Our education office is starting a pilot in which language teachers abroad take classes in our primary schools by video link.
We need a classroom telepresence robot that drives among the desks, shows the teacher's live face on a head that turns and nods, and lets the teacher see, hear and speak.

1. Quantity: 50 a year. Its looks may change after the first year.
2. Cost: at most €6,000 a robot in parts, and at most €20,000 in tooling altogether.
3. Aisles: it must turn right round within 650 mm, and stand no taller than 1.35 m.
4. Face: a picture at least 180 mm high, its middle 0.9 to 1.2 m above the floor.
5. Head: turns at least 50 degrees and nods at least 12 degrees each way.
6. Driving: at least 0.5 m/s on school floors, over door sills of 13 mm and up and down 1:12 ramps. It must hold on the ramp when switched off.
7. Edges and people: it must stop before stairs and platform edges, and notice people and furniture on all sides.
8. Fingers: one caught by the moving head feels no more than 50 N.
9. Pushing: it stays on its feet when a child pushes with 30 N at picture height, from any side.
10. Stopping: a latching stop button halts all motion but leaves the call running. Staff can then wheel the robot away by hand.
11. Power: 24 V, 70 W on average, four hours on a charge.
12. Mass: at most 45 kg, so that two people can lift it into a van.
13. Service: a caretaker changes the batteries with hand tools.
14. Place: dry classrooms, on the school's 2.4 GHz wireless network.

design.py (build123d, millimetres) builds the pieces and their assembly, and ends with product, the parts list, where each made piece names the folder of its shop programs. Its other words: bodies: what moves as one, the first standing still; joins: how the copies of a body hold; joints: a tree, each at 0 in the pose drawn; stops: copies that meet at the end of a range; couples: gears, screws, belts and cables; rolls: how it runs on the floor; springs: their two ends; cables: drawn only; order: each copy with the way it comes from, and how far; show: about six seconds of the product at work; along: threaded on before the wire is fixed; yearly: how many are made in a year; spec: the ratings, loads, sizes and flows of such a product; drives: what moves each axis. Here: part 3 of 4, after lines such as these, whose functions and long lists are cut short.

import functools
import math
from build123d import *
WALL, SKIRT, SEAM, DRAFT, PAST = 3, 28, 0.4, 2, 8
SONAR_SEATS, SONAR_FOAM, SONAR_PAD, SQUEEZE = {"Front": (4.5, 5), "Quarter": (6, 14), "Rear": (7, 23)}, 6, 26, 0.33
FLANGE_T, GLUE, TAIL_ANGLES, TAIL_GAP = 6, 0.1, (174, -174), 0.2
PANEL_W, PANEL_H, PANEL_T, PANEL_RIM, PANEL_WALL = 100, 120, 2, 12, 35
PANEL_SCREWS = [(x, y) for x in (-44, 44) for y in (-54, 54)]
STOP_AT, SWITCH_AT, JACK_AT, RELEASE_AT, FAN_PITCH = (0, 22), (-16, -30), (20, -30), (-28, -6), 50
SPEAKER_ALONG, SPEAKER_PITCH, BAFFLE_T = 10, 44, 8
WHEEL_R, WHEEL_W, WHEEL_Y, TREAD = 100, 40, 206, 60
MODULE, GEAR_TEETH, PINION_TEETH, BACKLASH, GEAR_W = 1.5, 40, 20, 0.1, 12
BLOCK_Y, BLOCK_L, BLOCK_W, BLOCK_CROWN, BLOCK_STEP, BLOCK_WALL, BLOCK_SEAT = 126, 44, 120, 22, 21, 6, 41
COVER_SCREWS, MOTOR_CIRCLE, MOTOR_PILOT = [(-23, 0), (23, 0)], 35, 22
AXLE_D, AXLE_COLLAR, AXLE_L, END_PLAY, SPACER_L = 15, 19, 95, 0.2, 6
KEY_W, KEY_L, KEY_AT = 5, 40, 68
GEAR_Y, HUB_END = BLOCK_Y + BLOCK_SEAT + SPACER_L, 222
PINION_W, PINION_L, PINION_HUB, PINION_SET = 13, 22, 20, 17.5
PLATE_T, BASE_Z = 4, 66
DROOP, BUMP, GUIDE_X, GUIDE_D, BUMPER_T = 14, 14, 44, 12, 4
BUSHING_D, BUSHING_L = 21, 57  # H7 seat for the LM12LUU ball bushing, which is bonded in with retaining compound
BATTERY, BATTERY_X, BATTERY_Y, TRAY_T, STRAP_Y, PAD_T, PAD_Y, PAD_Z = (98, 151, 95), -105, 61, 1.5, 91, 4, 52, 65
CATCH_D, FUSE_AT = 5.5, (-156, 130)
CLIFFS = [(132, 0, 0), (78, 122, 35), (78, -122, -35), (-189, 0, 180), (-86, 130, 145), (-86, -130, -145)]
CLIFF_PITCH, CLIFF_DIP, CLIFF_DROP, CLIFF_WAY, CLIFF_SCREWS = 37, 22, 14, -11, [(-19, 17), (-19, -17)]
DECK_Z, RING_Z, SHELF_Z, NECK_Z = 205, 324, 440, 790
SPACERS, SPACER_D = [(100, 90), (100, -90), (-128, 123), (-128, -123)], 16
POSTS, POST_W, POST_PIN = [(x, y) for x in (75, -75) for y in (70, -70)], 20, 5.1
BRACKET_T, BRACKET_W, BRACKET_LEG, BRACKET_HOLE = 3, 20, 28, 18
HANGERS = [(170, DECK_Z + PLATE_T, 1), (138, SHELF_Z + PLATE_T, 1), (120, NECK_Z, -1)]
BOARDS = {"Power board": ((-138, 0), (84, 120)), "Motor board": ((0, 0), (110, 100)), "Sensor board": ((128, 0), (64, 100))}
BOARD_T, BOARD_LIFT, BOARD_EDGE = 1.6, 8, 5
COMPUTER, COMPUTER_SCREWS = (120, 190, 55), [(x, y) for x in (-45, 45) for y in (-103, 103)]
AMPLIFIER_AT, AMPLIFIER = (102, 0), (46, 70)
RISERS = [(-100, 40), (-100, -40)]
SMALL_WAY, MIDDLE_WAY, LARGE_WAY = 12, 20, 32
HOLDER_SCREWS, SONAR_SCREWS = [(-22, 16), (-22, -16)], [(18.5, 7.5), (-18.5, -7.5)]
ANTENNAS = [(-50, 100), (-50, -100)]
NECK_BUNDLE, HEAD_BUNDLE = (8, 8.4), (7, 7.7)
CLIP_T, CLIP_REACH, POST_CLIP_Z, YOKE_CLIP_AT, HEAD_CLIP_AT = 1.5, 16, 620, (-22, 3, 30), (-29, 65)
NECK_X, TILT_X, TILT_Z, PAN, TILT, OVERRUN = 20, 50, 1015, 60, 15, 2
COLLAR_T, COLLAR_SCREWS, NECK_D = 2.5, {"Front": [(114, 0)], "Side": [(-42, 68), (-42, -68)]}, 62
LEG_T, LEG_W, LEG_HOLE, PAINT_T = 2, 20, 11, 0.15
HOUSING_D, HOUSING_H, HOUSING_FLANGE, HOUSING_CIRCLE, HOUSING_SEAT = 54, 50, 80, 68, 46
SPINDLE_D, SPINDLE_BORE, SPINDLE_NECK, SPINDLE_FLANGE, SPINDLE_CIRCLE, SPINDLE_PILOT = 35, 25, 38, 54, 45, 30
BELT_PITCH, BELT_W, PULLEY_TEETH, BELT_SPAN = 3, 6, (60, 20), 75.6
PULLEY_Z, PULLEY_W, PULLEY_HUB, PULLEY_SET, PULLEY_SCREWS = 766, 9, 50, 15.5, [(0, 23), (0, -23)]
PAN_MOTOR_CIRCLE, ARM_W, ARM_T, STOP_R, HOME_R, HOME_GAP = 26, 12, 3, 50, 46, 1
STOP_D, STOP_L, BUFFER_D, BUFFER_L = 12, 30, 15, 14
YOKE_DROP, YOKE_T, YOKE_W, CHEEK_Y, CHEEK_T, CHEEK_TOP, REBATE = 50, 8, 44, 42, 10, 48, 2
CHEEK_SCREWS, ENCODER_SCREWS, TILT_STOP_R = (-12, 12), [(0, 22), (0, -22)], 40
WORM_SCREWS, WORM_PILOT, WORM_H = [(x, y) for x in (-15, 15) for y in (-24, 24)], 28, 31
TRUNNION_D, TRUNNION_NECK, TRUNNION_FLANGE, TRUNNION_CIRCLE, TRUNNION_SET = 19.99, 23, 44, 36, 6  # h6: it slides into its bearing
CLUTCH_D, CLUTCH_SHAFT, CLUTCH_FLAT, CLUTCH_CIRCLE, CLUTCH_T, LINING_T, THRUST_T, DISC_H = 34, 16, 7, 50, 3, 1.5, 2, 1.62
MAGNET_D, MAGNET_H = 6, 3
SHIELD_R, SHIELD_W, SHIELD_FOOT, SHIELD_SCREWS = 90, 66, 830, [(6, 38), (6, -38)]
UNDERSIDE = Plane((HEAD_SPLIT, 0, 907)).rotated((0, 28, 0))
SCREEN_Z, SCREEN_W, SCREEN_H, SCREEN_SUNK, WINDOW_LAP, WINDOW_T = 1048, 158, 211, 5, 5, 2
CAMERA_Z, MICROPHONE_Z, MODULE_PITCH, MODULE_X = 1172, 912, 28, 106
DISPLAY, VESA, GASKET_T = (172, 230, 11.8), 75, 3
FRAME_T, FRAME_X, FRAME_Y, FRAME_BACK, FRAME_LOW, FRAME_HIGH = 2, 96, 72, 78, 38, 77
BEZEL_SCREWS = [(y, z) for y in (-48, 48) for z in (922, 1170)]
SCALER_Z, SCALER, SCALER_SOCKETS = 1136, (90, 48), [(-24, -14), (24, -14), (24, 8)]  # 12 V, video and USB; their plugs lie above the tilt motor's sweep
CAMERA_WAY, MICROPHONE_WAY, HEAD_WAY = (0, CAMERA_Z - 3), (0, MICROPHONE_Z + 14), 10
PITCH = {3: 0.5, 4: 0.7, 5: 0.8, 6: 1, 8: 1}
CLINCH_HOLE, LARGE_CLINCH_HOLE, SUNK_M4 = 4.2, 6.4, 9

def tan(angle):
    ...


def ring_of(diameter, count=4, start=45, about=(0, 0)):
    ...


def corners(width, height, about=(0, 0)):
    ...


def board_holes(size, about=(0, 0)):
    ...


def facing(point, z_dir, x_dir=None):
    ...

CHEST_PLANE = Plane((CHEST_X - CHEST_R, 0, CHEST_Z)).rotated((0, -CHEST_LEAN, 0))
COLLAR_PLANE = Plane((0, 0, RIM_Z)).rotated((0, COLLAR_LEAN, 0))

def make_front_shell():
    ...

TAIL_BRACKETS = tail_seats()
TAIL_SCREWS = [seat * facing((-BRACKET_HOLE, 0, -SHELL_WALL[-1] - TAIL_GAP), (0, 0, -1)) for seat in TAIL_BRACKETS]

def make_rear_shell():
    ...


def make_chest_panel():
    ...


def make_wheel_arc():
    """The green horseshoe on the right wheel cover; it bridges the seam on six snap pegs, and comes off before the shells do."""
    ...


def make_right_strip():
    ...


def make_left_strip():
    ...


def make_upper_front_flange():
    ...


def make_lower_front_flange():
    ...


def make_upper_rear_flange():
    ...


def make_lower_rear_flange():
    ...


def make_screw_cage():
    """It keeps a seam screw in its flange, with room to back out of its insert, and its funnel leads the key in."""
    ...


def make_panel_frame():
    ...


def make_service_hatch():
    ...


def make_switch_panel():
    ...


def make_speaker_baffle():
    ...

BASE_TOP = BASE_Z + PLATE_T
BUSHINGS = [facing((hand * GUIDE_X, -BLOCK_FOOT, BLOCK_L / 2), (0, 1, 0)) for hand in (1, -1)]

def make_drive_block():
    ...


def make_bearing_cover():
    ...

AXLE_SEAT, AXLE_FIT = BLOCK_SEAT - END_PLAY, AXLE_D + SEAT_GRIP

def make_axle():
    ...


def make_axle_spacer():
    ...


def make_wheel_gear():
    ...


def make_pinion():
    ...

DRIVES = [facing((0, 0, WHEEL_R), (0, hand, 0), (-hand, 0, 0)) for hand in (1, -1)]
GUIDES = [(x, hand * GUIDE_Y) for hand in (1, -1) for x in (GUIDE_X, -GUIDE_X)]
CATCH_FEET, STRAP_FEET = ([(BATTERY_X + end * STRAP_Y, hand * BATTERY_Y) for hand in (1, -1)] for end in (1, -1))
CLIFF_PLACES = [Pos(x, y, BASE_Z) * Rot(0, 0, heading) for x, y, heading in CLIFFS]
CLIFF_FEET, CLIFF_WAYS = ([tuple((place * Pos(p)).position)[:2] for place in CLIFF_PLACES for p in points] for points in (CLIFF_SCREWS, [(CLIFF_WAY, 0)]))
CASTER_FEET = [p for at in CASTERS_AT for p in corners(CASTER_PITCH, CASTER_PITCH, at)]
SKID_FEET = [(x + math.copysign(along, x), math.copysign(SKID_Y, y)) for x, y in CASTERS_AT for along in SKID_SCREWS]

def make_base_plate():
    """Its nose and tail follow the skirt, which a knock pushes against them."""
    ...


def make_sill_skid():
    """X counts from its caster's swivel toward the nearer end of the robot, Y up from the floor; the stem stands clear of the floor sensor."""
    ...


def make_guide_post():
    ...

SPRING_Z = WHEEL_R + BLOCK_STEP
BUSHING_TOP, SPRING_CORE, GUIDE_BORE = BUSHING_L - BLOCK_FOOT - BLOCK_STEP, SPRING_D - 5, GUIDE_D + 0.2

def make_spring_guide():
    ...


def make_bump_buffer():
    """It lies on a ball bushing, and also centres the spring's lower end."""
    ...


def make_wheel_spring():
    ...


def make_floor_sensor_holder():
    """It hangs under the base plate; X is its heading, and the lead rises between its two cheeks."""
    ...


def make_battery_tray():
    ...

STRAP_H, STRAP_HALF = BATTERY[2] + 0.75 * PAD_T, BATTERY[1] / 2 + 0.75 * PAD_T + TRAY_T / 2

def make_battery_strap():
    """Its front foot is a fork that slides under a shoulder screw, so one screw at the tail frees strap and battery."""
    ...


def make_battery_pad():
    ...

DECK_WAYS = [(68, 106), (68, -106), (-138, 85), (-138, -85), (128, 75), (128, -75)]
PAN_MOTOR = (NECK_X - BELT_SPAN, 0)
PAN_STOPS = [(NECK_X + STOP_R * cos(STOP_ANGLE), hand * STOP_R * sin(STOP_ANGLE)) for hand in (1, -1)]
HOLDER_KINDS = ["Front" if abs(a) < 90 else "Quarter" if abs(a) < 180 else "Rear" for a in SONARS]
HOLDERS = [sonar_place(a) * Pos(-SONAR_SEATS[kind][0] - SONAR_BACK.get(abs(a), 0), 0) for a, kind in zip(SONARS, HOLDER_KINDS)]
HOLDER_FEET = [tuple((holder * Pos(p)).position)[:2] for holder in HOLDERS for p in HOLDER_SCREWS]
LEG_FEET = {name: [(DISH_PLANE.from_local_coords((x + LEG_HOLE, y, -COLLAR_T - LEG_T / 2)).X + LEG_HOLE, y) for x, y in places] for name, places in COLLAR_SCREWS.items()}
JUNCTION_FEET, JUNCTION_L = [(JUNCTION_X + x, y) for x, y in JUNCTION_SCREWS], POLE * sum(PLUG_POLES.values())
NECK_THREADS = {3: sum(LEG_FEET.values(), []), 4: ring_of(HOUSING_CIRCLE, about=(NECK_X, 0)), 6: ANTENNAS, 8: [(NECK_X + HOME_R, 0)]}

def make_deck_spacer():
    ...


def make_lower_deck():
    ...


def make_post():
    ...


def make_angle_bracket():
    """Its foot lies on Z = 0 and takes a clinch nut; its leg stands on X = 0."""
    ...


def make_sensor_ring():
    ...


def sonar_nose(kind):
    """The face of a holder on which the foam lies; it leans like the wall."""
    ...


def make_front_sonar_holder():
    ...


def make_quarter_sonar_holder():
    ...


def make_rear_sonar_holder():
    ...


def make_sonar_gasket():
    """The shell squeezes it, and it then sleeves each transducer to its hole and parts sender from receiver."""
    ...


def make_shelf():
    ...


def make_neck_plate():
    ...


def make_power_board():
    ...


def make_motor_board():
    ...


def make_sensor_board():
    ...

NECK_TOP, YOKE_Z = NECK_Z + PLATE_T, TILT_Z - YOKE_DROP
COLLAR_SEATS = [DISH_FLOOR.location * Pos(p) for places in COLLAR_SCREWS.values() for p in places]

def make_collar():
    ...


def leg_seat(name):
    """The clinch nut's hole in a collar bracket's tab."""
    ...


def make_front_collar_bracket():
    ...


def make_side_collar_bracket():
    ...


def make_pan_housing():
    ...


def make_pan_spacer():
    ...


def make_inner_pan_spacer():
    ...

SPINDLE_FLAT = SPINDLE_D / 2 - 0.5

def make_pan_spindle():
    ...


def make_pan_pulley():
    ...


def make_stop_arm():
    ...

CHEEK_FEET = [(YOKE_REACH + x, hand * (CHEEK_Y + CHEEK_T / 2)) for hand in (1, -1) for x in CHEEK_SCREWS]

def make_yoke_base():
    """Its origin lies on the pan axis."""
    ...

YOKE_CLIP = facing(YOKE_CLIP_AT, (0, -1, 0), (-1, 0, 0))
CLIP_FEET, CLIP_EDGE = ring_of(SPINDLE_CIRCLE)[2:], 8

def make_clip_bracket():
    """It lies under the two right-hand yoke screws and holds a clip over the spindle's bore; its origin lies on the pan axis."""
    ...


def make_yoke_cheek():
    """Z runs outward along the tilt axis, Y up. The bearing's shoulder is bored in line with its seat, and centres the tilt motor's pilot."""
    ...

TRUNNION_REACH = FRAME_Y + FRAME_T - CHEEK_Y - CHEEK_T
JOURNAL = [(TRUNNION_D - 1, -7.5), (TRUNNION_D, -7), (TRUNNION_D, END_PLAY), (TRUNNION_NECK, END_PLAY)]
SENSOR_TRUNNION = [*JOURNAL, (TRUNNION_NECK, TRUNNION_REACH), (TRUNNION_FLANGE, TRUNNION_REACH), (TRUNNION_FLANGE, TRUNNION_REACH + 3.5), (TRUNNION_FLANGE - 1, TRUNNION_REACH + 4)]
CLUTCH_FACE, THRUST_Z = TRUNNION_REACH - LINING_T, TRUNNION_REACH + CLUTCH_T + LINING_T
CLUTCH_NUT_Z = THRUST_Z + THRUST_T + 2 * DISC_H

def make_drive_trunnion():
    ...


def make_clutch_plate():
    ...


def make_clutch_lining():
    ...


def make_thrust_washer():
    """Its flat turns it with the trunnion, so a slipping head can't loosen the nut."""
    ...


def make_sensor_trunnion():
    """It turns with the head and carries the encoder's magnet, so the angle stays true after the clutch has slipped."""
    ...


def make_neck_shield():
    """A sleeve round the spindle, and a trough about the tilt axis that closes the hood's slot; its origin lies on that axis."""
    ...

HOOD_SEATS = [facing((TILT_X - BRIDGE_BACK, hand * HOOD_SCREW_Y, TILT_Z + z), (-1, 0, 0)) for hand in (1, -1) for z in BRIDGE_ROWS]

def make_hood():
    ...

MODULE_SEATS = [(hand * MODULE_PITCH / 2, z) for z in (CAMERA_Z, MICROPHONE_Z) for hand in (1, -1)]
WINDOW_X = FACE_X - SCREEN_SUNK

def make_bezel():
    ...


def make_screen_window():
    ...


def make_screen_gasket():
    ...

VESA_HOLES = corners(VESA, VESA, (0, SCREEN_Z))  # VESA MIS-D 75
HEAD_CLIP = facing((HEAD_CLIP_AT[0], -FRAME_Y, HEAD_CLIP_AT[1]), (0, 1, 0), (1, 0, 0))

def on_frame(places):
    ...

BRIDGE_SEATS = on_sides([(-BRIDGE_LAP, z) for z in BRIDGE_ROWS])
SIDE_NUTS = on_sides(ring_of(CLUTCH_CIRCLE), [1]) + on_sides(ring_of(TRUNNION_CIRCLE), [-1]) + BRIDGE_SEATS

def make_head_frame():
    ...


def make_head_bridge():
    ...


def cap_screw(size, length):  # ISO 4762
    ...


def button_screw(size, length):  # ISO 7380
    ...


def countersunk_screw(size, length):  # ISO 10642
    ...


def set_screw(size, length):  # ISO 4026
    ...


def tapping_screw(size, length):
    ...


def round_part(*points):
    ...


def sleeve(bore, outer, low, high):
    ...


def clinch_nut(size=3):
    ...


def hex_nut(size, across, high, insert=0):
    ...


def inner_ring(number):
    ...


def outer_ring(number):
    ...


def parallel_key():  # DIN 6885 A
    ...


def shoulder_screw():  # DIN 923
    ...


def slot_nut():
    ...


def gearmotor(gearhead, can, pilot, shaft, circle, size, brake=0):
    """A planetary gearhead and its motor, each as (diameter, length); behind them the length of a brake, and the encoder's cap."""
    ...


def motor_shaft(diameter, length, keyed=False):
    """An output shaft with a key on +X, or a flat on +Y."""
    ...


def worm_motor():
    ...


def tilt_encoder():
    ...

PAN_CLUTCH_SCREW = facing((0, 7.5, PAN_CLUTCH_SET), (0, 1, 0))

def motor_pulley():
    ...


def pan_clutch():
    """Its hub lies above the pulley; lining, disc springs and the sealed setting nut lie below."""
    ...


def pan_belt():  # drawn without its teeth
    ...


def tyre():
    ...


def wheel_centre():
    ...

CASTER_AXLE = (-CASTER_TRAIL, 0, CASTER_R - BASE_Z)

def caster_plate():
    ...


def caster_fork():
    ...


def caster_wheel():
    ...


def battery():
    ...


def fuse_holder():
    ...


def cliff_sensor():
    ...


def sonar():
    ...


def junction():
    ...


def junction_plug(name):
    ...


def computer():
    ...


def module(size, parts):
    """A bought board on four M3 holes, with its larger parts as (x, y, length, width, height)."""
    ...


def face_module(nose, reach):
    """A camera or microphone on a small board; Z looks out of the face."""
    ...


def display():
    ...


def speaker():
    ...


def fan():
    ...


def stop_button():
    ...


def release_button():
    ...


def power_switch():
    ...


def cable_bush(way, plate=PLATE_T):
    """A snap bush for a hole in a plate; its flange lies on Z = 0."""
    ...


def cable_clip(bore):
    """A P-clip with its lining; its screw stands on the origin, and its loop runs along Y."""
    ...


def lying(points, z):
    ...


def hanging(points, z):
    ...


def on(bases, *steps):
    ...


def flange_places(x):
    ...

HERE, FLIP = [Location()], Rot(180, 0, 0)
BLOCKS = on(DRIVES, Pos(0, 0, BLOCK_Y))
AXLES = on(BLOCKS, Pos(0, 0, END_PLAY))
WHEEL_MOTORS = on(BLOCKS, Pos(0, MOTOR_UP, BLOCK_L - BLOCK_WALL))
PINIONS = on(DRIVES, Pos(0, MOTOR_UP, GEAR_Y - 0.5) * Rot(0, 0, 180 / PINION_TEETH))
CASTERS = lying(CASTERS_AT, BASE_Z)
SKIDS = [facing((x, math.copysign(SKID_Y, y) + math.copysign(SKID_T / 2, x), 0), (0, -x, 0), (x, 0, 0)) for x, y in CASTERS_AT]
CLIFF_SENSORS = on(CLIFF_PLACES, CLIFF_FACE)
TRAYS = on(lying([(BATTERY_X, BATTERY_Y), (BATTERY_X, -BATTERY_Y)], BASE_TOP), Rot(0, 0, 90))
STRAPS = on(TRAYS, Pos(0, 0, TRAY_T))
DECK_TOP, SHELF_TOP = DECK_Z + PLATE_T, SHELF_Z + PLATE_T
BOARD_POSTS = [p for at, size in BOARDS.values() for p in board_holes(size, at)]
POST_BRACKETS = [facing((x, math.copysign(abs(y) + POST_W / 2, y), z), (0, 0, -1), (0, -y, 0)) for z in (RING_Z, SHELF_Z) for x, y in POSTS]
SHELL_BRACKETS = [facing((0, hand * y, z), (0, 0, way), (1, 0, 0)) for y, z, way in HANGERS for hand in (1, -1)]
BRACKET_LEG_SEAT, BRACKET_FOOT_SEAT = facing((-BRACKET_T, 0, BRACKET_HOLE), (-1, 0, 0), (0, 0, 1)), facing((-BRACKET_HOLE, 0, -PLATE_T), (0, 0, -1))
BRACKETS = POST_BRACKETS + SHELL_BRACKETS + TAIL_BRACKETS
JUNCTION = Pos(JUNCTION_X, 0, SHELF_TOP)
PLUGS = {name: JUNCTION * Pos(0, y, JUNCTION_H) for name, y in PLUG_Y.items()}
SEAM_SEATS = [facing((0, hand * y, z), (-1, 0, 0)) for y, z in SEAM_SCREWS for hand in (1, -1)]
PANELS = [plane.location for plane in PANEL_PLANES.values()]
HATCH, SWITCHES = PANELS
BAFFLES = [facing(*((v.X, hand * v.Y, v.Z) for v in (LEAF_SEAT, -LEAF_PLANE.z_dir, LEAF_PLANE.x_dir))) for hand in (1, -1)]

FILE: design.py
PAN_AXIS, TILT_AXIS = Pos(NECK_X, 0, 0), Pos(TILT_X, 0, TILT_Z)
PULLEY = PAN_AXIS * Pos(0, 0, PULLEY_Z)
PAN_DRIVE = facing((*PAN_MOTOR, NECK_TOP), (0, 0, -1), (-1, 0, 0))
MOTOR_PULLEY, YOKE_TOP = Pos(*PAN_MOTOR, PULLEY_Z - 0.5), PAN_AXIS * Pos(0, 0, YOKE_Z + YOKE_T)
CHEEKS = [facing((TILT_X, hand * CHEEK_Y, TILT_Z), (0, hand, 0), (-hand, 0, 0)) for hand in (1, -1)]
TRUNNIONS = on(CHEEKS, Pos(0, 0, CHEEK_T))
SCREEN = facing((0, 0, SCREEN_Z), (1, 0, 0), (0, 1, 0))
STOPS = hanging(PAN_STOPS, NECK_Z) + on(TRUNNIONS, Pos(0, TILT_STOP_R))
LEGS = [(name, Pos(*foot, NECK_TOP)) for name, feet in LEG_FEET.items() for foot in feet]
CLIPS = [facing((POSTS[-1][0], POSTS[-1][1] + POST_W / 2, POST_CLIP_Z), (0, 1, 0), (1, 0, 0)), YOKE_TOP * YOKE_CLIP, TILT_AXIS * HEAD_CLIP]
HOME_L = NECK_Z - PULLEY_Z - HOME_GAP
WINDOW_BACK = WINDOW_X - WINDOW_T
SCALER_POSTS = on([TILT_AXIS], *on_frame(board_holes(SCALER, (0, SCALER_Z))))

PLACES = {
    "Base plate": [Pos(0, 0, BASE_Z)],
    "Drive block": BLOCKS,
    "Ball bushing": on(BLOCKS, *BUSHINGS),
    "Bump buffer": lying(GUIDES, SPRING_Z + BUSHING_TOP),
    "Guide post": lying(GUIDES, BASE_TOP),
    "Guide post screw": hanging(GUIDES, BASE_Z) + lying(GUIDES, DECK_TOP),
    "Wheel spring": lying(GUIDES, SPRING_Z),
    "Spring guide": lying(GUIDES, SPRING_Z),
    "Wheel motor": WHEEL_MOTORS,
    "Wheel motor shaft": on(WHEEL_MOTORS, Rot(0, 0, 180 / PINION_TEETH)),
    "Wheel motor screw": on(WHEEL_MOTORS, *lying(ring_of(MOTOR_CIRCLE), BLOCK_WALL)),
    "Pinion": PINIONS,
    "Pinion set screw": on(PINIONS, facing((-PINION_HUB / 2, 0, PINION_SET), (-1, 0, 0))),
    "Axle": AXLES,
    "Axle bearing inner ring": on(AXLES, Pos(), Pos(0, 0, AXLE_SEAT - 9)),
    "Axle bearing outer ring": on(AXLES, Pos(), Pos(0, 0, AXLE_SEAT - 9)),
    "Bearing cover": on(BLOCKS, Pos(0, 0, -2)),
    "Bearing cover screw": on(BLOCKS, *hanging(COVER_SCREWS, -2)),
    "Axle spacer": on(BLOCKS, Pos(0, 0, BLOCK_SEAT)),
    "Axle key": on(AXLES, facing((AXLE_D / 2 - 3, 0, KEY_AT), (1, 0, 0), (0, 0, 1))),
    "Wheel gear": on(DRIVES, Pos(0, 0, GEAR_Y)),
    "Wheel centre": on(DRIVES, Pos(0, 0, WHEEL_Y)),
    "Tyre": on(DRIVES, Pos(0, 0, WHEEL_Y)),
    "Hub washer": on(DRIVES, Pos(0, 0, HUB_END)),
    "Hub lock washer": on(DRIVES, Pos(0, 0, HUB_END + 2)),
    "Hub screw": on(DRIVES, Pos(0, 0, HUB_END + 3.8)),
    "Caster plate": CASTERS,
    "Caster fork": CASTERS,
    "Caster wheel": on(CASTERS, facing(CASTER_AXLE, (0, 1, 0))),
    "Caster screw": hanging(CASTER_FEET, BASE_Z - 2.5),
    "Sill skid": SKIDS,
    "Skid screw": lying(SKID_FEET, BASE_TOP),

    "Battery tray": TRAYS,
    "Battery": STRAPS,
    "Battery strap": STRAPS,
    "Battery pad": on(STRAPS, *hanging([(0, PAD_Y), (0, -PAD_Y)], STRAP_H),
                      *(facing((0, hand * (STRAP_HALF - TRAY_T / 2), PAD_Z), (0, -hand, 0), (1, 0, 0)) for hand in (1, -1))),
    "Strap screw": lying(STRAP_FEET, BASE_TOP + 2 * TRAY_T),
    "Strap catch": lying(CATCH_FEET, BASE_TOP),
    "Main fuse": lying([FUSE_AT], BASE_TOP),
    "Fuse holder screw": lying([FUSE_AT], BASE_TOP + 4),
    "Floor sensor holder": CLIFF_PLACES,
    "Floor holder screw": hanging(CLIFF_FEET, BASE_Z - 3),
    "Floor sensor": CLIFF_SENSORS,
    "Floor sensor screw": on(CLIFF_SENSORS, *lying([(CLIFF_PITCH / 2, 0), (-CLIFF_PITCH / 2, 0)], 1.5)),
    "Small cable bush": lying(CLIFF_WAYS, BASE_TOP),
    "Large cable bush": lying(DECK_WAYS, DECK_TOP) + lying(RISERS, SHELF_TOP),
    "Neck cable bush": lying(RISERS, NECK_TOP),
    "Head cable bush": on([TILT_AXIS], *on_frame([CAMERA_WAY, MICROPHONE_WAY])),
    "Deck spacer": lying(SPACERS, BASE_TOP),
    "Spacer screw": hanging(SPACERS, BASE_Z) + lying(SPACERS, DECK_TOP),
    "Lower deck": [Pos(0, 0, DECK_Z)],
    "Board standoff": lying(BOARD_POSTS, DECK_Z) + lying(board_holes(AMPLIFIER, AMPLIFIER_AT), SHELF_Z),
    "Board screw": lying(BOARD_POSTS, DECK_TOP + BOARD_LIFT + BOARD_T) + lying(board_holes(AMPLIFIER, AMPLIFIER_AT), SHELF_TOP + BOARD_LIFT + BOARD_T),
    **{name: [Pos(*at, DECK_TOP + BOARD_LIFT)] for name, (at, _) in BOARDS.items()},
    "Post": lying(POSTS, DECK_TOP),
    "Post screw": hanging(POSTS, DECK_Z) + lying(POSTS, NECK_TOP),
    "Angle bracket": BRACKETS,
    "Ledge screw": on(POST_BRACKETS, BRACKET_LEG_SEAT),
    "Bracket leg screw": on(SHELL_BRACKETS + TAIL_BRACKETS, BRACKET_LEG_SEAT),
    "Bracket foot screw": on(POST_BRACKETS + SHELL_BRACKETS, BRACKET_FOOT_SEAT),
    "Tail screw": TAIL_SCREWS,
    "Bracket nut": on(BRACKETS, Pos(-BRACKET_HOLE, 0, BRACKET_T)),
    "Slot nut": on(POST_BRACKETS, BRACKET_LEG_SEAT * Pos(0, 0, -BRACKET_T - 1.8)) + [CLIPS[0] * Pos(0, 0, -1.8) * Rot(0, 0, 90)],
    "Cable clip": CLIPS[:2],
    "Head cable clip": CLIPS[2:],
    "Clip bracket": [YOKE_TOP],
    "Clip screw": on(CLIPS, Pos(0, 0, 2 * CLIP_T)),
    "Clip nut": [CLIPS[1] * Pos(0, 0, -LEG_T) * FLIP, CLIPS[2] * Pos(0, 0, -FRAME_T) * FLIP],
    "Sensor ring": [Pos(0, 0, RING_Z)],
    **{f"{name} sonar holder": [holder for holder, kind in zip(HOLDERS, HOLDER_KINDS) if kind == name] for name in SONAR_SEATS},
    "Sonar gasket": [holder * sonar_nose(kind).location for holder, kind in zip(HOLDERS, HOLDER_KINDS)],
    "Holder screw": lying(HOLDER_FEET, RING_Z + PLATE_T + 4),
    "Sonar": HOLDERS,
    "Sonar screw": on(HOLDERS, *(facing((-12.6, y, z), (-1, 0, 0)) for y, z in SONAR_SCREWS)),
    "Shelf": [Pos(0, 0, SHELF_Z)],
    "Computer": [Pos(0, 0, SHELF_TOP)],
    "Computer screw": lying(COMPUTER_SCREWS, SHELF_TOP + 2),
    "Amplifier": [Pos(*AMPLIFIER_AT, SHELF_TOP + BOARD_LIFT)],
    "Junction socket": [JUNCTION],
    "Junction screw": lying(JUNCTION_FEET, SHELF_TOP + 3),
    **{f"{name} plug": [place] for name, place in PLUGS.items()},
    "Neck plate": [Pos(0, 0, NECK_Z)],
    "Antenna": lying(ANTENNAS, NECK_TOP),
    "Pan housing": [PAN_AXIS * Pos(0, 0, NECK_TOP)],
    "Housing screw": lying(ring_of(HOUSING_CIRCLE, about=(NECK_X, 0)), NECK_TOP + 6),
    "Pan bearing inner ring": [PAN_AXIS * Pos(0, 0, NECK_TOP + z) for z in (0, HOUSING_SEAT - 7)],
    "Pan bearing outer ring": [PAN_AXIS * Pos(0, 0, NECK_TOP + z) for z in (0, HOUSING_SEAT - 7)],
    "Pan spacer": [PAN_AXIS * Pos(0, 0, NECK_TOP + 7)],
    "Inner pan spacer": [PAN_AXIS * Pos(0, 0, NECK_TOP + 7)],
    "Pan spindle": [PULLEY],
    "Pan pulley": [PULLEY],
    "Pan set screw": [PULLEY * facing((SPINDLE_FLAT + 8, 0, PULLEY_SET), (1, 0, 0))],
    "Stop arm": [PULLEY * Pos(0, 0, -ARM_T)],
    "Stop arm screw": on([PULLEY], *hanging(PULLEY_SCREWS, -ARM_T)),
    "Stop spacer": STOPS,
    "Stop buffer": on(STOPS, Pos(0, 0, STOP_L - BUFFER_L)),
    "Stop screw": on(STOPS, Pos(0, 0, STOP_L)),
    "Stop nut": lying(PAN_STOPS, NECK_TOP),
    "Home switch": hanging([(NECK_X + HOME_R, 0)], NECK_Z),
    "Lock nut": hanging([(NECK_X + HOME_R, 0)], NECK_Z) + [SWITCHES * Pos(JACK_AT) * FLIP],
    "Pan motor": [PAN_DRIVE],
    "Pan motor shaft": [PAN_DRIVE],
    "Pan motor screw": on([PAN_DRIVE], *lying(ring_of(PAN_MOTOR_CIRCLE), PLATE_T)),
    "Motor pulley": [MOTOR_PULLEY],
    "Pan clutch": [MOTOR_PULLEY],
    "Motor pulley set screw": [MOTOR_PULLEY * PAN_CLUTCH_SCREW],
    "Pan belt": [PULLEY * Pos(0, 0, (PULLEY_W - BELT_W) / 2)],
    "Yoke base": [PAN_AXIS * Pos(0, 0, YOKE_Z)],
    "Yoke screw": [YOKE_TOP * Pos(*p, LEG_T * (p in CLIP_FEET)) for p in ring_of(SPINDLE_CIRCLE)],
    "Yoke cheek": CHEEKS,
    "Cheek screw": on([PAN_AXIS], *hanging(CHEEK_FEET, YOKE_Z)),
    "Neck shield": [TILT_AXIS],
    "Shield screw": on([PAN_AXIS], *hanging(SHIELD_SCREWS, YOKE_Z - 4)),
    "Tilt bearing inner ring": on(TRUNNIONS, Pos(0, 0, -7)),
    "Tilt bearing outer ring": on(TRUNNIONS, Pos(0, 0, -7)),
    "Tilt motor": CHEEKS[:1],
    "Tilt motor shaft": CHEEKS[:1],
    "Tilt motor screw": on(TRUNNIONS[:1], *lying(WORM_SCREWS, 0)),
    "Drive trunnion": TRUNNIONS[:1],
    "Clutch lining": on(TRUNNIONS[:1], Pos(0, 0, CLUTCH_FACE), Pos(0, 0, THRUST_Z - LINING_T)),
    "Clutch plate": on(TRUNNIONS[:1], Pos(0, 0, TRUNNION_REACH)),
    "Thrust washer": on(TRUNNIONS[:1], Pos(0, 0, THRUST_Z)),
    "Disc spring": on([TRUNNIONS[0] * Pos(0, 0, CLUTCH_NUT_Z - DISC_H)], FLIP, Pos()),
    "Clutch nut": on(TRUNNIONS[:1], Pos(0, 0, CLUTCH_NUT_Z)),
    "Sensor trunnion": TRUNNIONS[1:],
    "Encoder magnet": on(TRUNNIONS[1:], Pos(0, 0, JOURNAL[0][1])),
    "Tilt encoder": CHEEKS[1:],
    "Encoder screw": on(CHEEKS[1:], *hanging(ENCODER_SCREWS, -BOARD_T)),
    "Trunnion set screw": [TRUNNIONS[0] * facing((0, 8 / 2 + 8, TRUNNION_SET), (0, 1, 0))],
    "Trunnion screw": on(TRUNNIONS[:1], *lying(ring_of(CLUTCH_CIRCLE), TRUNNION_REACH + CLUTCH_T)) + on(TRUNNIONS[1:], *lying(ring_of(TRUNNION_CIRCLE), SENSOR_TRUNNION[-1][1])),
    "Head frame": [TILT_AXIS],
    "Frame nut": on(on([TILT_AXIS], *SIDE_NUTS), FLIP),
    "Head bridge": [TILT_AXIS],
    "Bridge nut": on(HOOD_SEATS, Pos(0, 0, -FRAME_T) * FLIP),
    "Bridge screw": on(on([TILT_AXIS], *BRIDGE_SEATS), Pos(0, 0, 2 * FRAME_T + 0.2)),
    "Display": [SCREEN * Pos(0, 0, FRAME_X + FRAME_T)],
    "Display screw": on([TILT_AXIS], *on_frame(VESA_HOLES)),
    "Display controller": [facing((FRAME_X + FRAME_T - 12, 0, SCALER_Z), (-1, 0, 0), (0, -1, 0))],
    "Controller standoff": on(SCALER_POSTS, Pos(0, 0, -FRAME_T)),
    "Controller screw": on(SCALER_POSTS, Pos(0, 0, 12 - FRAME_T + BOARD_T)),
    "Bezel": HERE,
    "Bezel screw": on([TILT_AXIS], *on_frame(BEZEL_SCREWS)),
    "Screen window": [SCREEN * Pos(0, 0, WINDOW_BACK)],
    "Screen gasket": [SCREEN * Pos(0, 0, WINDOW_BACK - GASKET_T)],
    "Camera": [facing((MODULE_X, 0, CAMERA_Z), (1, 0, 0), (0, 1, 0))],
    "Microphone": [facing((MODULE_X, 0, MICROPHONE_Z), (1, 0, 0), (0, 1, 0))],
    "Module screw": [facing((MODULE_X - BOARD_T, y, z), (-1, 0, 0)) for y, z in MODULE_SEATS],
    "Hood": HERE,
    "Hood screw": on(HOOD_SEATS, Pos(0, 0, 4)),
    **{f"{name} collar bracket": lying(feet, NECK_TOP) for name, feet in LEG_FEET.items()},
    "Collar nut": [leg * leg_seat(name) * Pos(0, 0, -LEG_T) * FLIP for name, leg in LEGS],
    "Collar bracket screw": lying(NECK_THREADS[3], NECK_TOP + LEG_T),
    "Collar": [COLLAR_PLANE.location],
    "Collar screw": on(on([COLLAR_PLANE.location], *COLLAR_SEATS), Pos(0, 0, PAINT_T)),
    "Front shell": HERE,
    "Rear shell": HERE,
    "Chest panel": [CHEST_PLANE.location],
    "Wheel arc": [Rot(0, 0, 180), Location()],
    "Left strip": HERE,
    "Right strip": HERE,
    "Upper front flange": flange_places(0),
    "Lower front flange": flange_places(0),
    "Upper rear flange": flange_places(-FLANGE_T),
    "Lower rear flange": flange_places(-FLANGE_T),
    "Seam insert": SEAM_SEATS,
    "Seam screw": on(SEAM_SEATS, Pos(0, 0, FLANGE_T)),
    "Screw cage": on(SEAM_SEATS, Pos(0, 0, FLANGE_T)),
    "Hanger insert": on(SHELL_BRACKETS, BRACKET_LEG_SEAT * Pos(0, 0, -BRACKET_T)),
    "Speaker baffle": BAFFLES,
    "Speaker": on(BAFFLES, Pos(0, 0, BAFFLE_T)),
    "Speaker screw": on(BAFFLES, *lying(corners(SPEAKER_PITCH, SPEAKER_PITCH), BAFFLE_T + 2.5)),
    "Panel frame": on(PANELS, Pos(0, 0, -WALL - FLANGE_T)),
    "Panel insert": on(PANELS, *lying(PANEL_SCREWS, -WALL)),
    "Panel screw": on(PANELS, *lying(PANEL_SCREWS, PANEL_T)),
    "Service hatch": [HATCH],
    "Fan": [HATCH * FLIP],
    "Fan screw": on([HATCH], *lying(corners(FAN_PITCH, FAN_PITCH), PANEL_T)),
    "Fan nut": on([HATCH], *hanging(corners(FAN_PITCH, FAN_PITCH), -15)),
    "Switch panel": [SWITCHES],
    "Stop button": [SWITCHES * Pos(*STOP_AT, PANEL_T)],
    "Stop button nut": [SWITCHES * Pos(STOP_AT) * FLIP],
    "Brake release": [SWITCHES * Pos(*RELEASE_AT, PANEL_T)],
    "Brake release nut": [SWITCHES * Pos(RELEASE_AT) * FLIP],
    "Power switch": [SWITCHES * Pos(*SWITCH_AT, PANEL_T)],
    "Charging socket": [SWITCHES * Pos(*JACK_AT, PANEL_T)],
}


def copies(name, part):
    return [place * part for place in PLACES[name]]


if __name__ == "__main__":
    assembly = Compound(children=[
        *copies("Base plate", make_base_plate()),  # Base plate
        *copies("Drive block", make_drive_block()),  # Drive block
        *copies("Pinion", make_pinion()),  # Pinion
        *copies("Axle", make_axle()),  # Axle
        *copies("Bearing cover", make_bearing_cover()),  # Bearing cover
        *copies("Axle spacer", make_axle_spacer()),  # Axle spacer
        *copies("Wheel gear", make_wheel_gear()),  # Wheel gear
        *copies("Guide post", make_guide_post()),  # Guide post
        *copies("Spring guide", make_spring_guide()),  # Spring guide
        *copies("Wheel spring", make_wheel_spring()),  # Wheel spring
        *copies("Bump buffer", make_bump_buffer()),  # Bump buffer
        *copies("Sill skid", make_sill_skid()),  # Sill skid
        *copies("Floor sensor holder", make_floor_sensor_holder()),  # Floor sensor holder
        *copies("Battery tray", make_battery_tray()),  # Battery tray
        *copies("Battery strap", make_battery_strap()),  # Battery strap
        *copies("Battery pad", make_battery_pad()),  # Battery pad
        *copies("Deck spacer", make_deck_spacer()),  # Deck spacer
        *copies("Lower deck", make_lower_deck()),  # Lower deck
        *copies("Power board", make_power_board()),  # Power board
        *copies("Motor board", make_motor_board()),  # Motor board
        *copies("Sensor board", make_sensor_board()),  # Sensor board
        *copies("Post", make_post()),  # Post
        *copies("Angle bracket", make_angle_bracket()),  # Angle bracket
        *copies("Sensor ring", make_sensor_ring()),  # Sensor ring
        *copies("Front sonar holder", make_front_sonar_holder()),  # Front sonar holder
        *copies("Quarter sonar holder", make_quarter_sonar_holder()),  # Quarter sonar holder
        *copies("Rear sonar holder", make_rear_sonar_holder()),  # Rear sonar holder
        *copies("Sonar gasket", make_sonar_gasket()),  # Sonar gasket
        *copies("Shelf", make_shelf()),  # Shelf
        *copies("Neck plate", make_neck_plate()),  # Neck plate
        *copies("Pan housing", make_pan_housing()),  # Pan housing
        *copies("Pan spacer", make_pan_spacer()),  # Pan spacer
        *copies("Inner pan spacer", make_inner_pan_spacer()),  # Inner pan spacer
        *copies("Pan spindle", make_pan_spindle()),  # Pan spindle
        *copies("Pan pulley", make_pan_pulley()),  # Pan pulley
        *copies("Stop arm", make_stop_arm()),  # Stop arm
        *copies("Yoke base", make_yoke_base()),  # Yoke base
        *copies("Clip bracket", make_clip_bracket()),  # Clip bracket
        *copies("Yoke cheek", make_yoke_cheek()),  # Yoke cheek
        *copies("Neck shield", make_neck_shield()),  # Neck shield
        *copies("Drive trunnion", make_drive_trunnion()),  # Drive trunnion
        *copies("Clutch plate", make_clutch_plate()),  # Clutch plate
        *copies("Clutch lining", make_clutch_lining()),  # Clutch lining
        *copies("Thrust washer", make_thrust_washer()),  # Thrust washer
        *copies("Sensor trunnion", make_sensor_trunnion()),  # Sensor trunnion
        *copies("Head frame", make_head_frame()),  # Head frame
        *copies("Head bridge", make_head_bridge()),  # Head bridge
        *copies("Bezel", make_bezel()),  # Bezel
        *copies("Screen window", make_screen_window()),  # Screen window
        *copies("Screen gasket", make_screen_gasket()),  # Screen gasket
        *copies("Hood", make_hood()),  # Hood
        *copies("Collar", make_collar()),  # Collar
        *copies("Front collar bracket", make_front_collar_bracket()),  # Front collar bracket
        *copies("Side collar bracket", make_side_collar_bracket()),  # Side collar bracket
        *copies("Front shell", make_front_shell()),  # Front shell
        *copies("Rear shell", make_rear_shell()),  # Rear shell
        *copies("Chest panel", make_chest_panel()),  # Chest panel
        *copies("Wheel arc", make_wheel_arc()),  # Wheel arc
        *copies("Left strip", make_left_strip()),  # Left strip
        *copies("Right strip", make_right_strip()),  # Right strip
        *copies("Upper front flange", make_upper_front_flange()),  # Upper front flange
        *copies("Lower front flange", make_lower_front_flange()),  # Lower front flange
        *copies("Upper rear flange", make_upper_rear_flange()),  # Upper rear flange
        *copies("Lower rear flange", make_lower_rear_flange()),  # Lower rear flange
        *copies("Screw cage", make_screw_cage()),  # Screw cage
        *copies("Speaker baffle", make_speaker_baffle()),  # Speaker baffle
        *copies("Panel frame", make_panel_frame()),  # Panel frame
        *copies("Service hatch", make_service_hatch()),  # Service hatch
        *copies("Switch panel", make_switch_panel()),  # Switch panel
        *copies("Wheel motor", gearmotor((42, 39), (43, 67), MOTOR_PILOT - 0.05, 8, MOTOR_CIRCLE, 4, brake=22)),  # Wheel motor
        *copies("Wheel motor shaft", motor_shaft(8, 30, keyed=True)),  # Wheel motor shaft
        *copies("Wheel centre", wheel_centre()),  # Wheel centre
        *copies("Tyre", tyre()),  # Tyre
        *copies("Axle bearing inner ring", inner_ring(6002)),  # Axle bearing inner ring
        *copies("Axle bearing outer ring", outer_ring(6002)),  # Axle bearing outer ring
        *copies("Ball bushing", sleeve(GUIDE_D + 0.04, BUSHING_D - 0.03, 0, BUSHING_L)),  # Ball bushing
        *copies("Caster plate", caster_plate()),  # Caster plate
        *copies("Caster fork", caster_fork()),  # Caster fork
        *copies("Caster wheel", caster_wheel()),  # Caster wheel
        *copies("Battery", battery()),  # Battery
        *copies("Main fuse", fuse_holder()),  # Main fuse
        *copies("Floor sensor", cliff_sensor()),  # Floor sensor
        *copies("Sonar", sonar()),  # Sonar
        *copies("Computer", computer()),  # Computer
        *copies("Amplifier", module(AMPLIFIER, [(0, 0, 26, 26, 14), (0, 26, 20, 8, 9), (0, -26, 20, 8, 9)])),  # Amplifier
        *copies("Antenna", round_part((0, -10), (6, -10), (6, 0), (10, 0), (10, 25), (7, 88), (0, 88))),  # Antenna
        *copies("Junction socket", junction()),  # Junction socket
        *copies("Panel plug", junction_plug("Panel")),  # Panel plug
        *copies("Fan plug", junction_plug("Fan")),  # Fan plug
        *copies("Pan motor", gearmotor((32, 33), (31, 40), 12, 6, PAN_MOTOR_CIRCLE, 3)),  # Pan motor
        *copies("Pan motor shaft", motor_shaft(6, 28)),  # Pan motor shaft
        *copies("Motor pulley", motor_pulley()),  # Motor pulley
        *copies("Pan clutch", pan_clutch()),  # Pan clutch
        *copies("Pan belt", pan_belt()),  # Pan belt
        *copies("Pan bearing inner ring", inner_ring(6807)),  # Pan bearing inner ring
        *copies("Pan bearing outer ring", outer_ring(6807)),  # Pan bearing outer ring
        *copies("Home switch", round_part((0, HOME_L - 40), (8, HOME_L - 40), (8, HOME_L), (0, HOME_L))),  # Home switch
        *copies("Stop spacer", sleeve(6.4, STOP_D, 0, STOP_L)),  # Stop spacer
        *copies("Stop buffer", sleeve(STOP_D - 0.6, BUFFER_D, 0, BUFFER_L)),  # Stop buffer
        *copies("Tilt motor", worm_motor()),  # Tilt motor
        *copies("Tilt motor shaft", motor_shaft(8, 22, keyed=True)),  # Tilt motor shaft
        *copies("Tilt encoder", tilt_encoder()),  # Tilt encoder
        *copies("Encoder magnet", round_part((0, 0), (MAGNET_D, 0), (MAGNET_D, MAGNET_H), (0, MAGNET_H))),  # Encoder magnet
        *copies("Disc spring", round_part((31.3, 0), (31.5, 0.8), (16.5, DISC_H), (16.3, DISC_H - 0.8))),  # Disc spring
        *copies("Clutch nut", hex_nut(CLUTCH_SHAFT, 24, 8)),  # Clutch nut
        *copies("Tilt bearing inner ring", inner_ring(6804)),  # Tilt bearing inner ring
        *copies("Tilt bearing outer ring", outer_ring(6804)),  # Tilt bearing outer ring
        *copies("Display", display()),  # Display
        *copies("Display controller", module(SCALER, [(0, 4, 18, 18, 3), *((*p, 16, 10, 7) for p in SCALER_SOCKETS)])),  # Display controller
        *copies("Camera", face_module(8, 10.5)),  # Camera
        *copies("Microphone", face_module(6, 11)),  # Microphone
        *copies("Speaker", speaker()),  # Speaker
        *copies("Fan", fan()),  # Fan
        *copies("Stop button", stop_button()),  # Stop button
        *copies("Stop button nut", sleeve(22, 29, 0, 6)),  # Stop button nut
        *copies("Brake release", release_button()),  # Brake release
        *copies("Brake release nut", hex_nut(12, 14, 2.5)),  # Brake release nut
        *copies("Power switch", power_switch()),  # Power switch
        *copies("Charging socket", round_part((0, -13), (6.5, -13), (6.5, -8), (8, -8), (8, 0), (10, 0), (10, 2), (5.8, 2), (5.8, -7), (0, -7))),  # Charging socket
        *copies("Axle key", parallel_key()),  # Axle key
        *copies("Hub washer", sleeve(6.6, 22, 0, 2)),  # Hub washer
        *copies("Hub lock washer", sleeve(6.5, 10.8, 0, 1.8)),  # Hub lock washer
        *copies("Small cable bush", cable_bush(SMALL_WAY)),  # Small cable bush
        *copies("Neck cable bush", cable_bush(MIDDLE_WAY)),  # Neck cable bush
        *copies("Large cable bush", cable_bush(LARGE_WAY)),  # Large cable bush
        *copies("Head cable bush", cable_bush(HEAD_WAY, FRAME_T)),  # Head cable bush
        *copies("Slot nut", slot_nut()),  # Slot nut
        *copies("Cable clip", cable_clip(NECK_BUNDLE[0])),  # Cable clip
        *copies("Head cable clip", cable_clip(HEAD_BUNDLE[0])),  # Head cable clip
        *copies("Lock nut", hex_nut(8, 13, 4)),  # Lock nut
        *copies("Stop nut", hex_nut(6, 10, 5.2)),  # Stop nut
        *copies("Fan nut", hex_nut(4, 7, 3.2, 1.8)),  # Fan nut
        *copies("Bracket nut", clinch_nut(5)),  # Bracket nut
        *copies("Clip nut", clinch_nut(5)),  # Clip nut
        *copies("Collar nut", clinch_nut()),  # Collar nut
        *copies("Board standoff", sleeve(3, CLINCH_HOLE, 0, 12)),  # Board standoff
        *copies("Controller standoff", sleeve(3, CLINCH_HOLE, 0, 12)),  # Controller standoff
        *copies("Frame nut", clinch_nut()),  # Frame nut
        *copies("Bridge nut", clinch_nut()),  # Bridge nut
        *copies("Seam insert", sleeve(3, 4, -5, 0)),  # Seam insert
        *copies("Panel insert", sleeve(3, 4, -5, 0)),  # Panel insert
        *copies("Hanger insert", sleeve(5, 6, -6, 0)),  # Hanger insert
        *copies("Stop screw", cap_screw(6, 40)),  # Stop screw
        *copies("Guide post screw", cap_screw(6, 16)),  # Guide post screw
        *copies("Hub screw", cap_screw(6, 16)),  # Hub screw
        *copies("Spacer screw", cap_screw(6, 16)),  # Spacer screw
        *copies("Post screw", button_screw(5, 16)),  # Post screw
        *copies("Ledge screw", button_screw(5, 12)),  # Ledge screw
        *copies("Tail screw", button_screw(5, 10)),  # Tail screw
        *copies("Caster screw", button_screw(5, 6)),  # Caster screw
        *copies("Strap screw", button_screw(4, 6)),  # Strap screw
        *copies("Strap catch", shoulder_screw()),  # Strap catch
        *copies("Clip screw", button_screw(5, 8)),  # Clip screw
        *copies("Bracket leg screw", button_screw(5, 8)),  # Bracket leg screw
        *copies("Bracket foot screw", button_screw(5, 10)),  # Bracket foot screw
        *copies("Wheel motor screw", countersunk_screw(4, 12)),  # Wheel motor screw
        *copies("Skid screw", countersunk_screw(4, 16)),  # Skid screw
        *copies("Cheek screw", cap_screw(4, 16)),  # Cheek screw
        *copies("Yoke screw", cap_screw(4, 16)),  # Yoke screw
        *copies("Tilt motor screw", cap_screw(4, 16)),  # Tilt motor screw
        *copies("Housing screw", cap_screw(4, 10)),  # Housing screw
        *copies("Bearing cover screw", cap_screw(4, 10)),  # Bearing cover screw
        *copies("Fuse holder screw", button_screw(4, 8)),  # Fuse holder screw
        *copies("Computer screw", button_screw(4, 8)),  # Computer screw
        *copies("Display screw", button_screw(4, 8)),  # Display screw
        *copies("Fan screw", button_screw(4, 25)),  # Fan screw
        *copies("Seam screw", cap_screw(3, 10)),  # Seam screw
        *copies("Hood screw", cap_screw(3, 10)),  # Hood screw
        *copies("Collar screw", button_screw(3, 10)),  # Collar screw
        *copies("Collar bracket screw", button_screw(3, 6)),  # Collar bracket screw
        *copies("Pan motor screw", cap_screw(3, 10)),  # Pan motor screw
        *copies("Trunnion screw", cap_screw(3, 10)),  # Trunnion screw
        *copies("Holder screw", cap_screw(3, 10)),  # Holder screw
        *copies("Stop arm screw", cap_screw(3, 10)),  # Stop arm screw
        *copies("Shield screw", button_screw(3, 10)),  # Shield screw
        *copies("Panel screw", button_screw(3, 10)),  # Panel screw
        *copies("Floor holder screw", button_screw(3, 6)),  # Floor holder screw
        *copies("Junction screw", button_screw(3, 6)),  # Junction screw
        *copies("Encoder screw", button_screw(3, 6)),  # Encoder screw
        *copies("Board screw", button_screw(3, 6)),  # Board screw
        *copies("Controller screw", button_screw(3, 6)),  # Controller screw
        *copies("Bridge screw", button_screw(3, 6)),  # Bridge screw
        *copies("Pan set screw", set_screw(5, 8)),  # Pan set screw
        *copies("Trunnion set screw", set_screw(4, 8)),  # Trunnion set screw
        *copies("Pinion set screw", set_screw(4, 6)),  # Pinion set screw
        *copies("Motor pulley set screw", set_screw(3, 5)),  # Motor pulley set screw
        *copies("Bezel screw", tapping_screw(2.9, 9.5)),  # Bezel screw
        *copies("Speaker screw", tapping_screw(2.9, 9.5)),  # Speaker screw
        *copies("Floor sensor screw", tapping_screw(2.9, 9.5)),  # Floor sensor screw

        *copies("Sonar screw", tapping_screw(2.2, 6.5)),  # Sonar screw
        *copies("Module screw", tapping_screw(2.2, 6.5)),  # Module screw
    ])


# ================================================================ The product
def every(*names):
    return [f"{name}-{k + 1}" for name in names for k in range(len(PLACES[name]))]


def some(name, first, last=None):
    return [f"{name}-{k}" for k in range(first, (last or first) + 1)]


def share(name, k, parts=2):
    """The copies that belong to the k-th of several like units."""
    count = len(PLACES[name]) // parts
    return some(name, k * count + 1, (k + 1) * count)


def made(material, finish, *names):
    return {name: {"folder": name.lower().replace(" ", "_"), "material": material, "finish": finish} for name in names}


def standard(title, *names):
    return {name: {"bought": title} for name in names}


def unit(title, material, finish, grams, threads=()):
    return {"bought": title, "material": material, "finish": finish, "grams": grams, **({"threads": list(threads)} if threads else {})}


def thread(size, start, end, male=False, pitch=None):
    return {"male": male, "d": size, "pitch": pitch or PITCH[size], "from": list(start), "to": list(end)}


def face_threads(places, size, depth):
    return [thread(size, (*p, 0), (*p, depth)) for p in places]


def put(names, way, travel):
    return {"put": [names] if isinstance(names, str) else names, "from": [round(v, 4) for v in way], "travel": travel}


def place_of(copy):
    name, _, number = copy.rpartition("-")
    return Plane(PLACES[name][int(number) - 1])


def fit(names, travel=20, sense=1):
    """Steps that bring copies in along their own axes, those that lie alike in one step."""
    steps = {}
    for copy in every(names) if isinstance(names, str) else names:
        steps.setdefault(tuple(round(v * sense, 4) + 0 for v in place_of(copy).z_dir), []).append(copy)
    return [put(alike, way, travel) for way, alike in steps.items()]


def group(name, first, *steps):
    return {"group": name, "steps": [{"put": first}, *(step for item in steps for step in (item if isinstance(item, list) else [item]))]}


def paired(names, hosts, how):
    """Joins that share the copies evenly among their hosts."""
    return [[name, hosts[k * len(hosts) // len(names)], how] for k, name in enumerate(names)]


ABOVE, BELOW, AHEAD, BEHIND = (0, 0, 1), (0, 0, -1), (1, 0, 0), (-1, 0, 0)
WHITE, GREEN, BLACK, ANODISED = "#f4f4ea paint", "#78c80a paint", "black paint", "aluminium"
WHEEL_MOTOR = "DC gear motor 42 mm, 24 V 50 W, 3000 rpm, 25:1, 4 N m peak, with spring-applied brake of 0.06 N m, two-channel encoder and suppression capacitors"
PAN_MOTOR_NAME = "DC gear motor 32 mm, 24 V 7 W, 3000 rpm, 100:1, with encoder and suppression capacitors"
TILT_MOTOR = "DC worm gear motor, self-locking, 24 V 8 W, 2500 rpm, 500:1, with suppression capacitors"
WHEEL, CASTER, PAN_BEARING = "drive wheel 200 x 40, polyurethane on aluminium, bore 15 H7 with keyway", "swivel caster 50 mm, plate 50 x 50", "ball bearing 6807-2RS 35 x 47 x 7"
JUNCTION_NAME = "pluggable terminal block 5.08 mm, 12 A, coded: feed-through socket of 11 poles with plugs of 9 and 2"
PAN_CLUTCH = "friction torque limiter set to 0.5 N m, bore 6, with timing pulley HTD 3M of 20 teeth"
SIDES, COLLAR_BRACKETS, SONAR_HOLDERS = ("left", "right"), [f"{name} collar bracket" for name in COLLAR_SCREWS], [f"{name} sonar holder" for name in SONAR_SEATS]
CASTER_NAMES = [f"{end} {side}" for end in ("front", "rear") for side in SIDES]


def drive_unit(k):
    out = tuple(Plane(DRIVES[k]).z_dir)
    inboard, n, axle = tuple(-v for v in out), k + 1, f"{SIDES[k]} axle"
    inner, outer = ([f"Axle bearing {ring} ring-{2 * k + i}" for ring in ("inner", "outer")] for i in (1, 2))
    return [group(axle, [f"Axle-{n}"], put(inner, inboard, 15), put(outer, out, 70)),
            group(f"{SIDES[k]} drive", [f"Drive block-{n}"], put(share("Ball bushing", k), BELOW, 60), put(f"@{axle}", inboard, 100), put(f"Bearing cover-{n}", inboard, 10),
                  fit(share("Bearing cover screw", k)), put([f"Wheel motor-{n}", f"Wheel motor shaft-{n}"], inboard, 75), fit(share("Wheel motor screw", k)),
                  put(f"Pinion-{n}", out, 30), fit([f"Pinion set screw-{n}"], 10), put(f"Axle spacer-{n}", out, 60), fit([f"Axle key-{n}"], 8), put(f"Wheel gear-{n}", out, 55),
                  put([f"Wheel centre-{n}", f"Tyre-{n}"], out, 45), put(f"Hub washer-{n}", out, 10), put(f"Hub lock washer-{n}", out, 10), fit([f"Hub screw-{n}"]))]


def caster(k):
    return [f"Caster {part}-{k}" for part in ("plate", "fork", "wheel")]


def clinched(copy, nut, way, travel):
    """A bracket gets its clinch nut on the bench, and then goes in."""
    name = copy.lower().replace("-", " ")
    return [group(name, [copy], fit([nut], 5)), put(f"@{name}", way, travel)]


def ledge(k):
    """The four brackets on the posts under the sensor ring (0) or the shelf (1)."""
    first, last = 4 * k + 1, 4 * k + 4
    brackets = [step for n in range(first, last + 1) for step in clinched(f"Angle bracket-{n}", f"Bracket nut-{n}", ABOVE, 510)]
    return [put(some("Slot nut", first, last), ABOVE, 510), *brackets, *fit(some("Ledge screw", first, last))]


def hangers(k):
    """The two shell brackets on the deck (0), the shelf (1) or the neck plate (2)."""
    pair = (9 + 2 * k, 10 + 2 * k)
    return [step for n in pair for step in clinched(f"Angle bracket-{n}", f"Bracket nut-{n}", (0, 0, HANGERS[k][2]), 20)] + fit(some("Bracket foot screw", *pair))


def floor_sensor(n):
    return [group(f"floor sensor {n}", [f"Floor sensor holder-{n}"], fit([f"Floor sensor-{n}"]), fit(share("Floor sensor screw", n - 1, len(CLIFFS)), 12)), put(f"@floor sensor {n}", BELOW, 20)]


def strapped_battery(n):
    return [group(f"strap {n}", [f"Battery strap-{n}"], put(share("Battery pad", n - 1), BELOW, 105), put(f"Battery-{n}", BELOW, 105)), put(f"@strap {n}", BEHIND, 260)]


def rear_flange(name, n):
    """A rear flange takes its seam screws and their cages on the bench."""
    seats = [k + 1 for k in range(n - 1, len(SEAM_SEATS), 2) if (k < 2) == (name == "Lower")]
    title = f"{name.lower()} flange {n}"
    return [group(title, [f"{name} rear flange-{n}"], *(fit([f"{piece}-{k}" for k in seats], 15) for piece in ("Seam screw", "Screw cage"))), put(f"@{title}", AHEAD, 30)]


def stop(first, last):
    return [step for n in range(first, last + 1) for step in (
        group(f"stop {n}", [f"Stop spacer-{n}"], fit([f"Stop buffer-{n}"])), put(f"@stop {n}", place_of(f"Stop spacer-{n}").z_dir, 35), *fit([f"Stop screw-{n}"], 45))]


def bearing(name, k):
    return [f"{name} bearing {ring} ring-{k}" for ring in ("inner", "outer")]


ORDER = [
    *drive_unit(0), *drive_unit(1),
    {"put": ["Base plate-1"]}, *fit("Small cable bush"), *fit("Deck spacer"), *fit(share("Spacer screw", 0)),
    *(put(caster(k + 1), BELOW, 20) for k in range(len(CASTERS))), *fit("Caster screw", 80),
    *(step for k in range(len(CLIFFS)) for step in floor_sensor(k + 1)), *fit("Floor holder screw"),
    *(step for n in (15, 16) for step in clinched(f"Angle bracket-{n}", f"Bracket nut-{n}", BELOW, 20)), *fit(some("Bracket leg screw", 7, 8)),
    put(every("Sill skid"), BELOW, 70), *fit("Skid screw"),
    *fit("Main fuse"), *fit("Fuse holder screw"), *fit("Battery tray"), *fit("Strap catch"),
    # The guide posts are screwed fast only with the drives on them, which sets their spacing, and with a straightedge across the front ends of both blocks, which sets the axles in line
    *fit("Guide post"), put("@left drive", ABOVE, 140), put("@right drive", ABOVE, 140), *fit(share("Guide post screw", 0)),
    *fit("Bump buffer", 75), *fit("Wheel spring", 90), *fit("Spring guide", 90),
    group("deck", ["Lower deck-1"], fit(some("Large cable bush", 1, 6)), put(some("Board standoff", 1, 12), BELOW, 15), hangers(0), put(every(*BOARDS), ABOVE, 20), fit(some("Board screw", 1, 12)),
          fit("Post"), fit(share("Post screw", 0))),
    put("@deck", ABOVE, 20), *fit(share("Spacer screw", 1)), *fit(share("Guide post screw", 1)),
    group("sonar ring", ["Sensor ring-1"], fit(every(*SONAR_HOLDERS)), fit("Holder screw"),
          [put(copy, -place_of(copy).x_dir, 15) for copy in every("Sonar")], fit("Sonar screw", 10), fit("Sonar gasket", 10)),
    *ledge(0), put("@sonar ring", ABOVE, 480), *fit(some("Bracket foot screw", 1, 4)),
    group("shelf", ["Shelf-1"], fit(some("Large cable bush", 7, 8)), put(some("Board standoff", 13, 16), BELOW, 15), hangers(1), fit("Amplifier"), fit(some("Board screw", 13, 16)), fit("Computer"), fit("Computer screw"),
          fit("Junction socket"), fit("Junction screw")),
    *ledge(1), put("@shelf", ABOVE, 365), *fit(some("Bracket foot screw", 5, 8)),
    put("Slot nut-9", ABOVE, 180), *fit(["Cable clip-1"]), *fit(["Clip screw-1"]),
    group("pan bearings", ["Pan spindle-1"], put("Pan housing-1", BELOW, 85), put(bearing("Pan", 2), BELOW, 80), put(["Pan spacer-1", "Inner pan spacer-1"], BELOW, 70), put(bearing("Pan", 1), BELOW, 40)),
    group("neck", ["Neck plate-1"], fit("Neck cable bush"), hangers(2), put("@pan bearings", ABOVE, 40), fit("Housing screw"), put("Pan pulley-1", BELOW, 35),
          fit("Pan set screw", 10), put(["Pan motor-1", "Pan motor shaft-1"], ABOVE, 35), fit("Pan motor screw"), put(["Pan clutch-1", "Motor pulley-1"], BELOW, 25), fit("Motor pulley set screw", 8),
          {"put": ["Pan belt-1"], "in_place": "wound"},  # the closed belt is rolled on with the motor slid in
          put("Stop arm-1", BELOW, 10), fit("Stop arm screw"), stop(1, 2), fit("Stop nut"),
          put("Lock nut-1", (1, 0, 0), 60), put("Home switch-1", ABOVE, 30), fit("Antenna"),
          *(clinched(leg, nut, ABOVE, 20) for leg, nut in zip(every(*COLLAR_BRACKETS), every("Collar nut"))), fit("Collar bracket screw")),
    put("@neck", ABOVE, 40), *fit(share("Post screw", 1)),
    group("front half", ["Front shell-1"], put(every("Upper front flange", "Lower front flange"), BEHIND, 15), fit("Seam insert"), fit("Hanger insert"),
          fit("Speaker baffle"), fit("Speaker"), fit("Speaker screw"), put("Chest panel-1", AHEAD, 50), put(every("Left strip", "Right strip"), AHEAD, 30)),
    put("@front half", AHEAD, 215), *fit(some("Bracket leg screw", 1, 6)),
    *strapped_battery(1), *strapped_battery(2), *fit("Strap screw"),
    group("switches", ["Switch panel-1"], fit("Stop button", 50), fit("Stop button nut", 45), fit("Brake release", 30), fit("Brake release nut", 25),
          fit("Power switch"), fit("Charging socket"), fit(["Lock nut-2"])),
    group("hatch", ["Service hatch-1"], fit("Fan"), fit("Fan screw", 30), fit("Fan nut")),
    group("rear half", ["Rear shell-1"], *(rear_flange(name, n) for name in ("Upper", "Lower") for n in (1, 2)), fit("Panel frame", sense=-1), fit("Panel insert", sense=-1),
          put("@switches", BEHIND, 65), fit(share("Panel screw", 1))),
    put("@rear half", BEHIND, 265), *fit("Tail screw"), put("Wheel arc-1", (0, 1, 0), 25), put("Wheel arc-2", (0, -1, 0), 25),
    # The rear half goes on with its lead hanging free; the plugs go in through the open hatch
    *({"put": [f"{name} plug-1"], "path": [[0, 0, 50], [-80, 0, 0]]} for name in PLUGS), put("@hatch", BEHIND, 45), *fit(share("Panel screw", 0)),
    put("Collar-1", ABOVE, 215), *fit("Collar screw"),
    group("encoder", ["Yoke cheek-2"], fit("Tilt encoder", sense=-1), fit("Encoder screw")),
    group("yoke", ["Yoke base-1"], put("Yoke cheek-1", ABOVE, 10), put("@encoder", ABOVE, 10), fit("Cheek screw"), put(bearing("Tilt", 1), (0, 1, 0), 10), put(bearing("Tilt", 2), (0, -1, 0), 10),
          put("Neck shield-1", BELOW, 60), fit("Shield screw")),
    put("@yoke", ABOVE, 145), *clinched("Clip bracket-1", "Clip nut-1", ABOVE, 100), *fit("Yoke screw"), *fit(["Cable clip-2"], 15), *fit(["Clip screw-2"], 10),
    {"put": ["Tilt motor-1", "Tilt motor shaft-1"], "path": [[0, -24, 0], [0, 0, 90]]}, *fit("Tilt motor screw"),
    group("face", ["Bezel-1"], put("Screen window-1", BEHIND, 30), put("Screen gasket-1", BEHIND, 30), put(["Camera-1", "Microphone-1"], BEHIND, 30), fit("Module screw")),
    group("head", ["Head frame-1"], fit("Frame nut", 5), fit(["Clip nut-2"], 5), fit("Head cable bush", 10), fit("Controller standoff", 15, -1), fit("Display"), fit("Display screw"), put("@face", AHEAD, 30), fit("Bezel screw"),
          fit("Display controller"), fit("Controller screw")),
    group("clutch", ["Drive trunnion-1"], *(fit([copy], 25) for copy in ("Clutch lining-1", "Clutch plate-1", "Clutch lining-2", "Thrust washer-1")),
          fit(["Disc spring-1"], 25, -1), fit(["Disc spring-2"], 25), fit("Clutch nut")),
    group("magnet", ["Sensor trunnion-1"], fit("Encoder magnet", 5, -1)),
    put("@head", AHEAD, 130), put("@clutch", (0, 1, 0), 35), put("@magnet", (0, -1, 0), 35), *fit("Trunnion screw"), *fit("Trunnion set screw"), *stop(3, 4),
    {"put": ["Head cable clip-1"], "path": [[0, 5, 0], [0, 0, 30]]}, *fit(["Clip screw-3"], 10),
    group("bridge", ["Head bridge-1"], fit("Bridge nut", 5)), put("@bridge", BEHIND, 30), *fit("Bridge screw"),
    put("Hood-1", -UNDERSIDE.x_dir, 230), *fit("Hood screw", 60),
]


def cable(diameter, finish, *way):
    """A cable along straights with round bends; a body's name hands the corners after it to that body."""
    body, knees = "frame", []
    for item in way:
        if isinstance(item, str):
            body = item
        else:
            knees.append((body, Vector(item)))
    runs = [b - a for (_, a), (_, b) in zip(knees, knees[1:])]
    stations = [(*knees[0], runs[0])]
    for (body, knee), before, after in zip(knees[1:], runs, runs[1:]):
        back = min(max(3.5 * diameter * tan(before.get_angle(after) / 2), diameter), 0.49 * min(before.length, after.length))
        stations += [(body, knee - before.normalized() * back, before), (body, knee + after.normalized() * back, after)]
    stations.append((*knees[-1], runs[-1]))
    return {"d": diameter, "finish": finish, "through": [[body, [round(v, 2) for v in at], [round(v, 3) for v in run.normalized()]] for body, at, run in stations]}
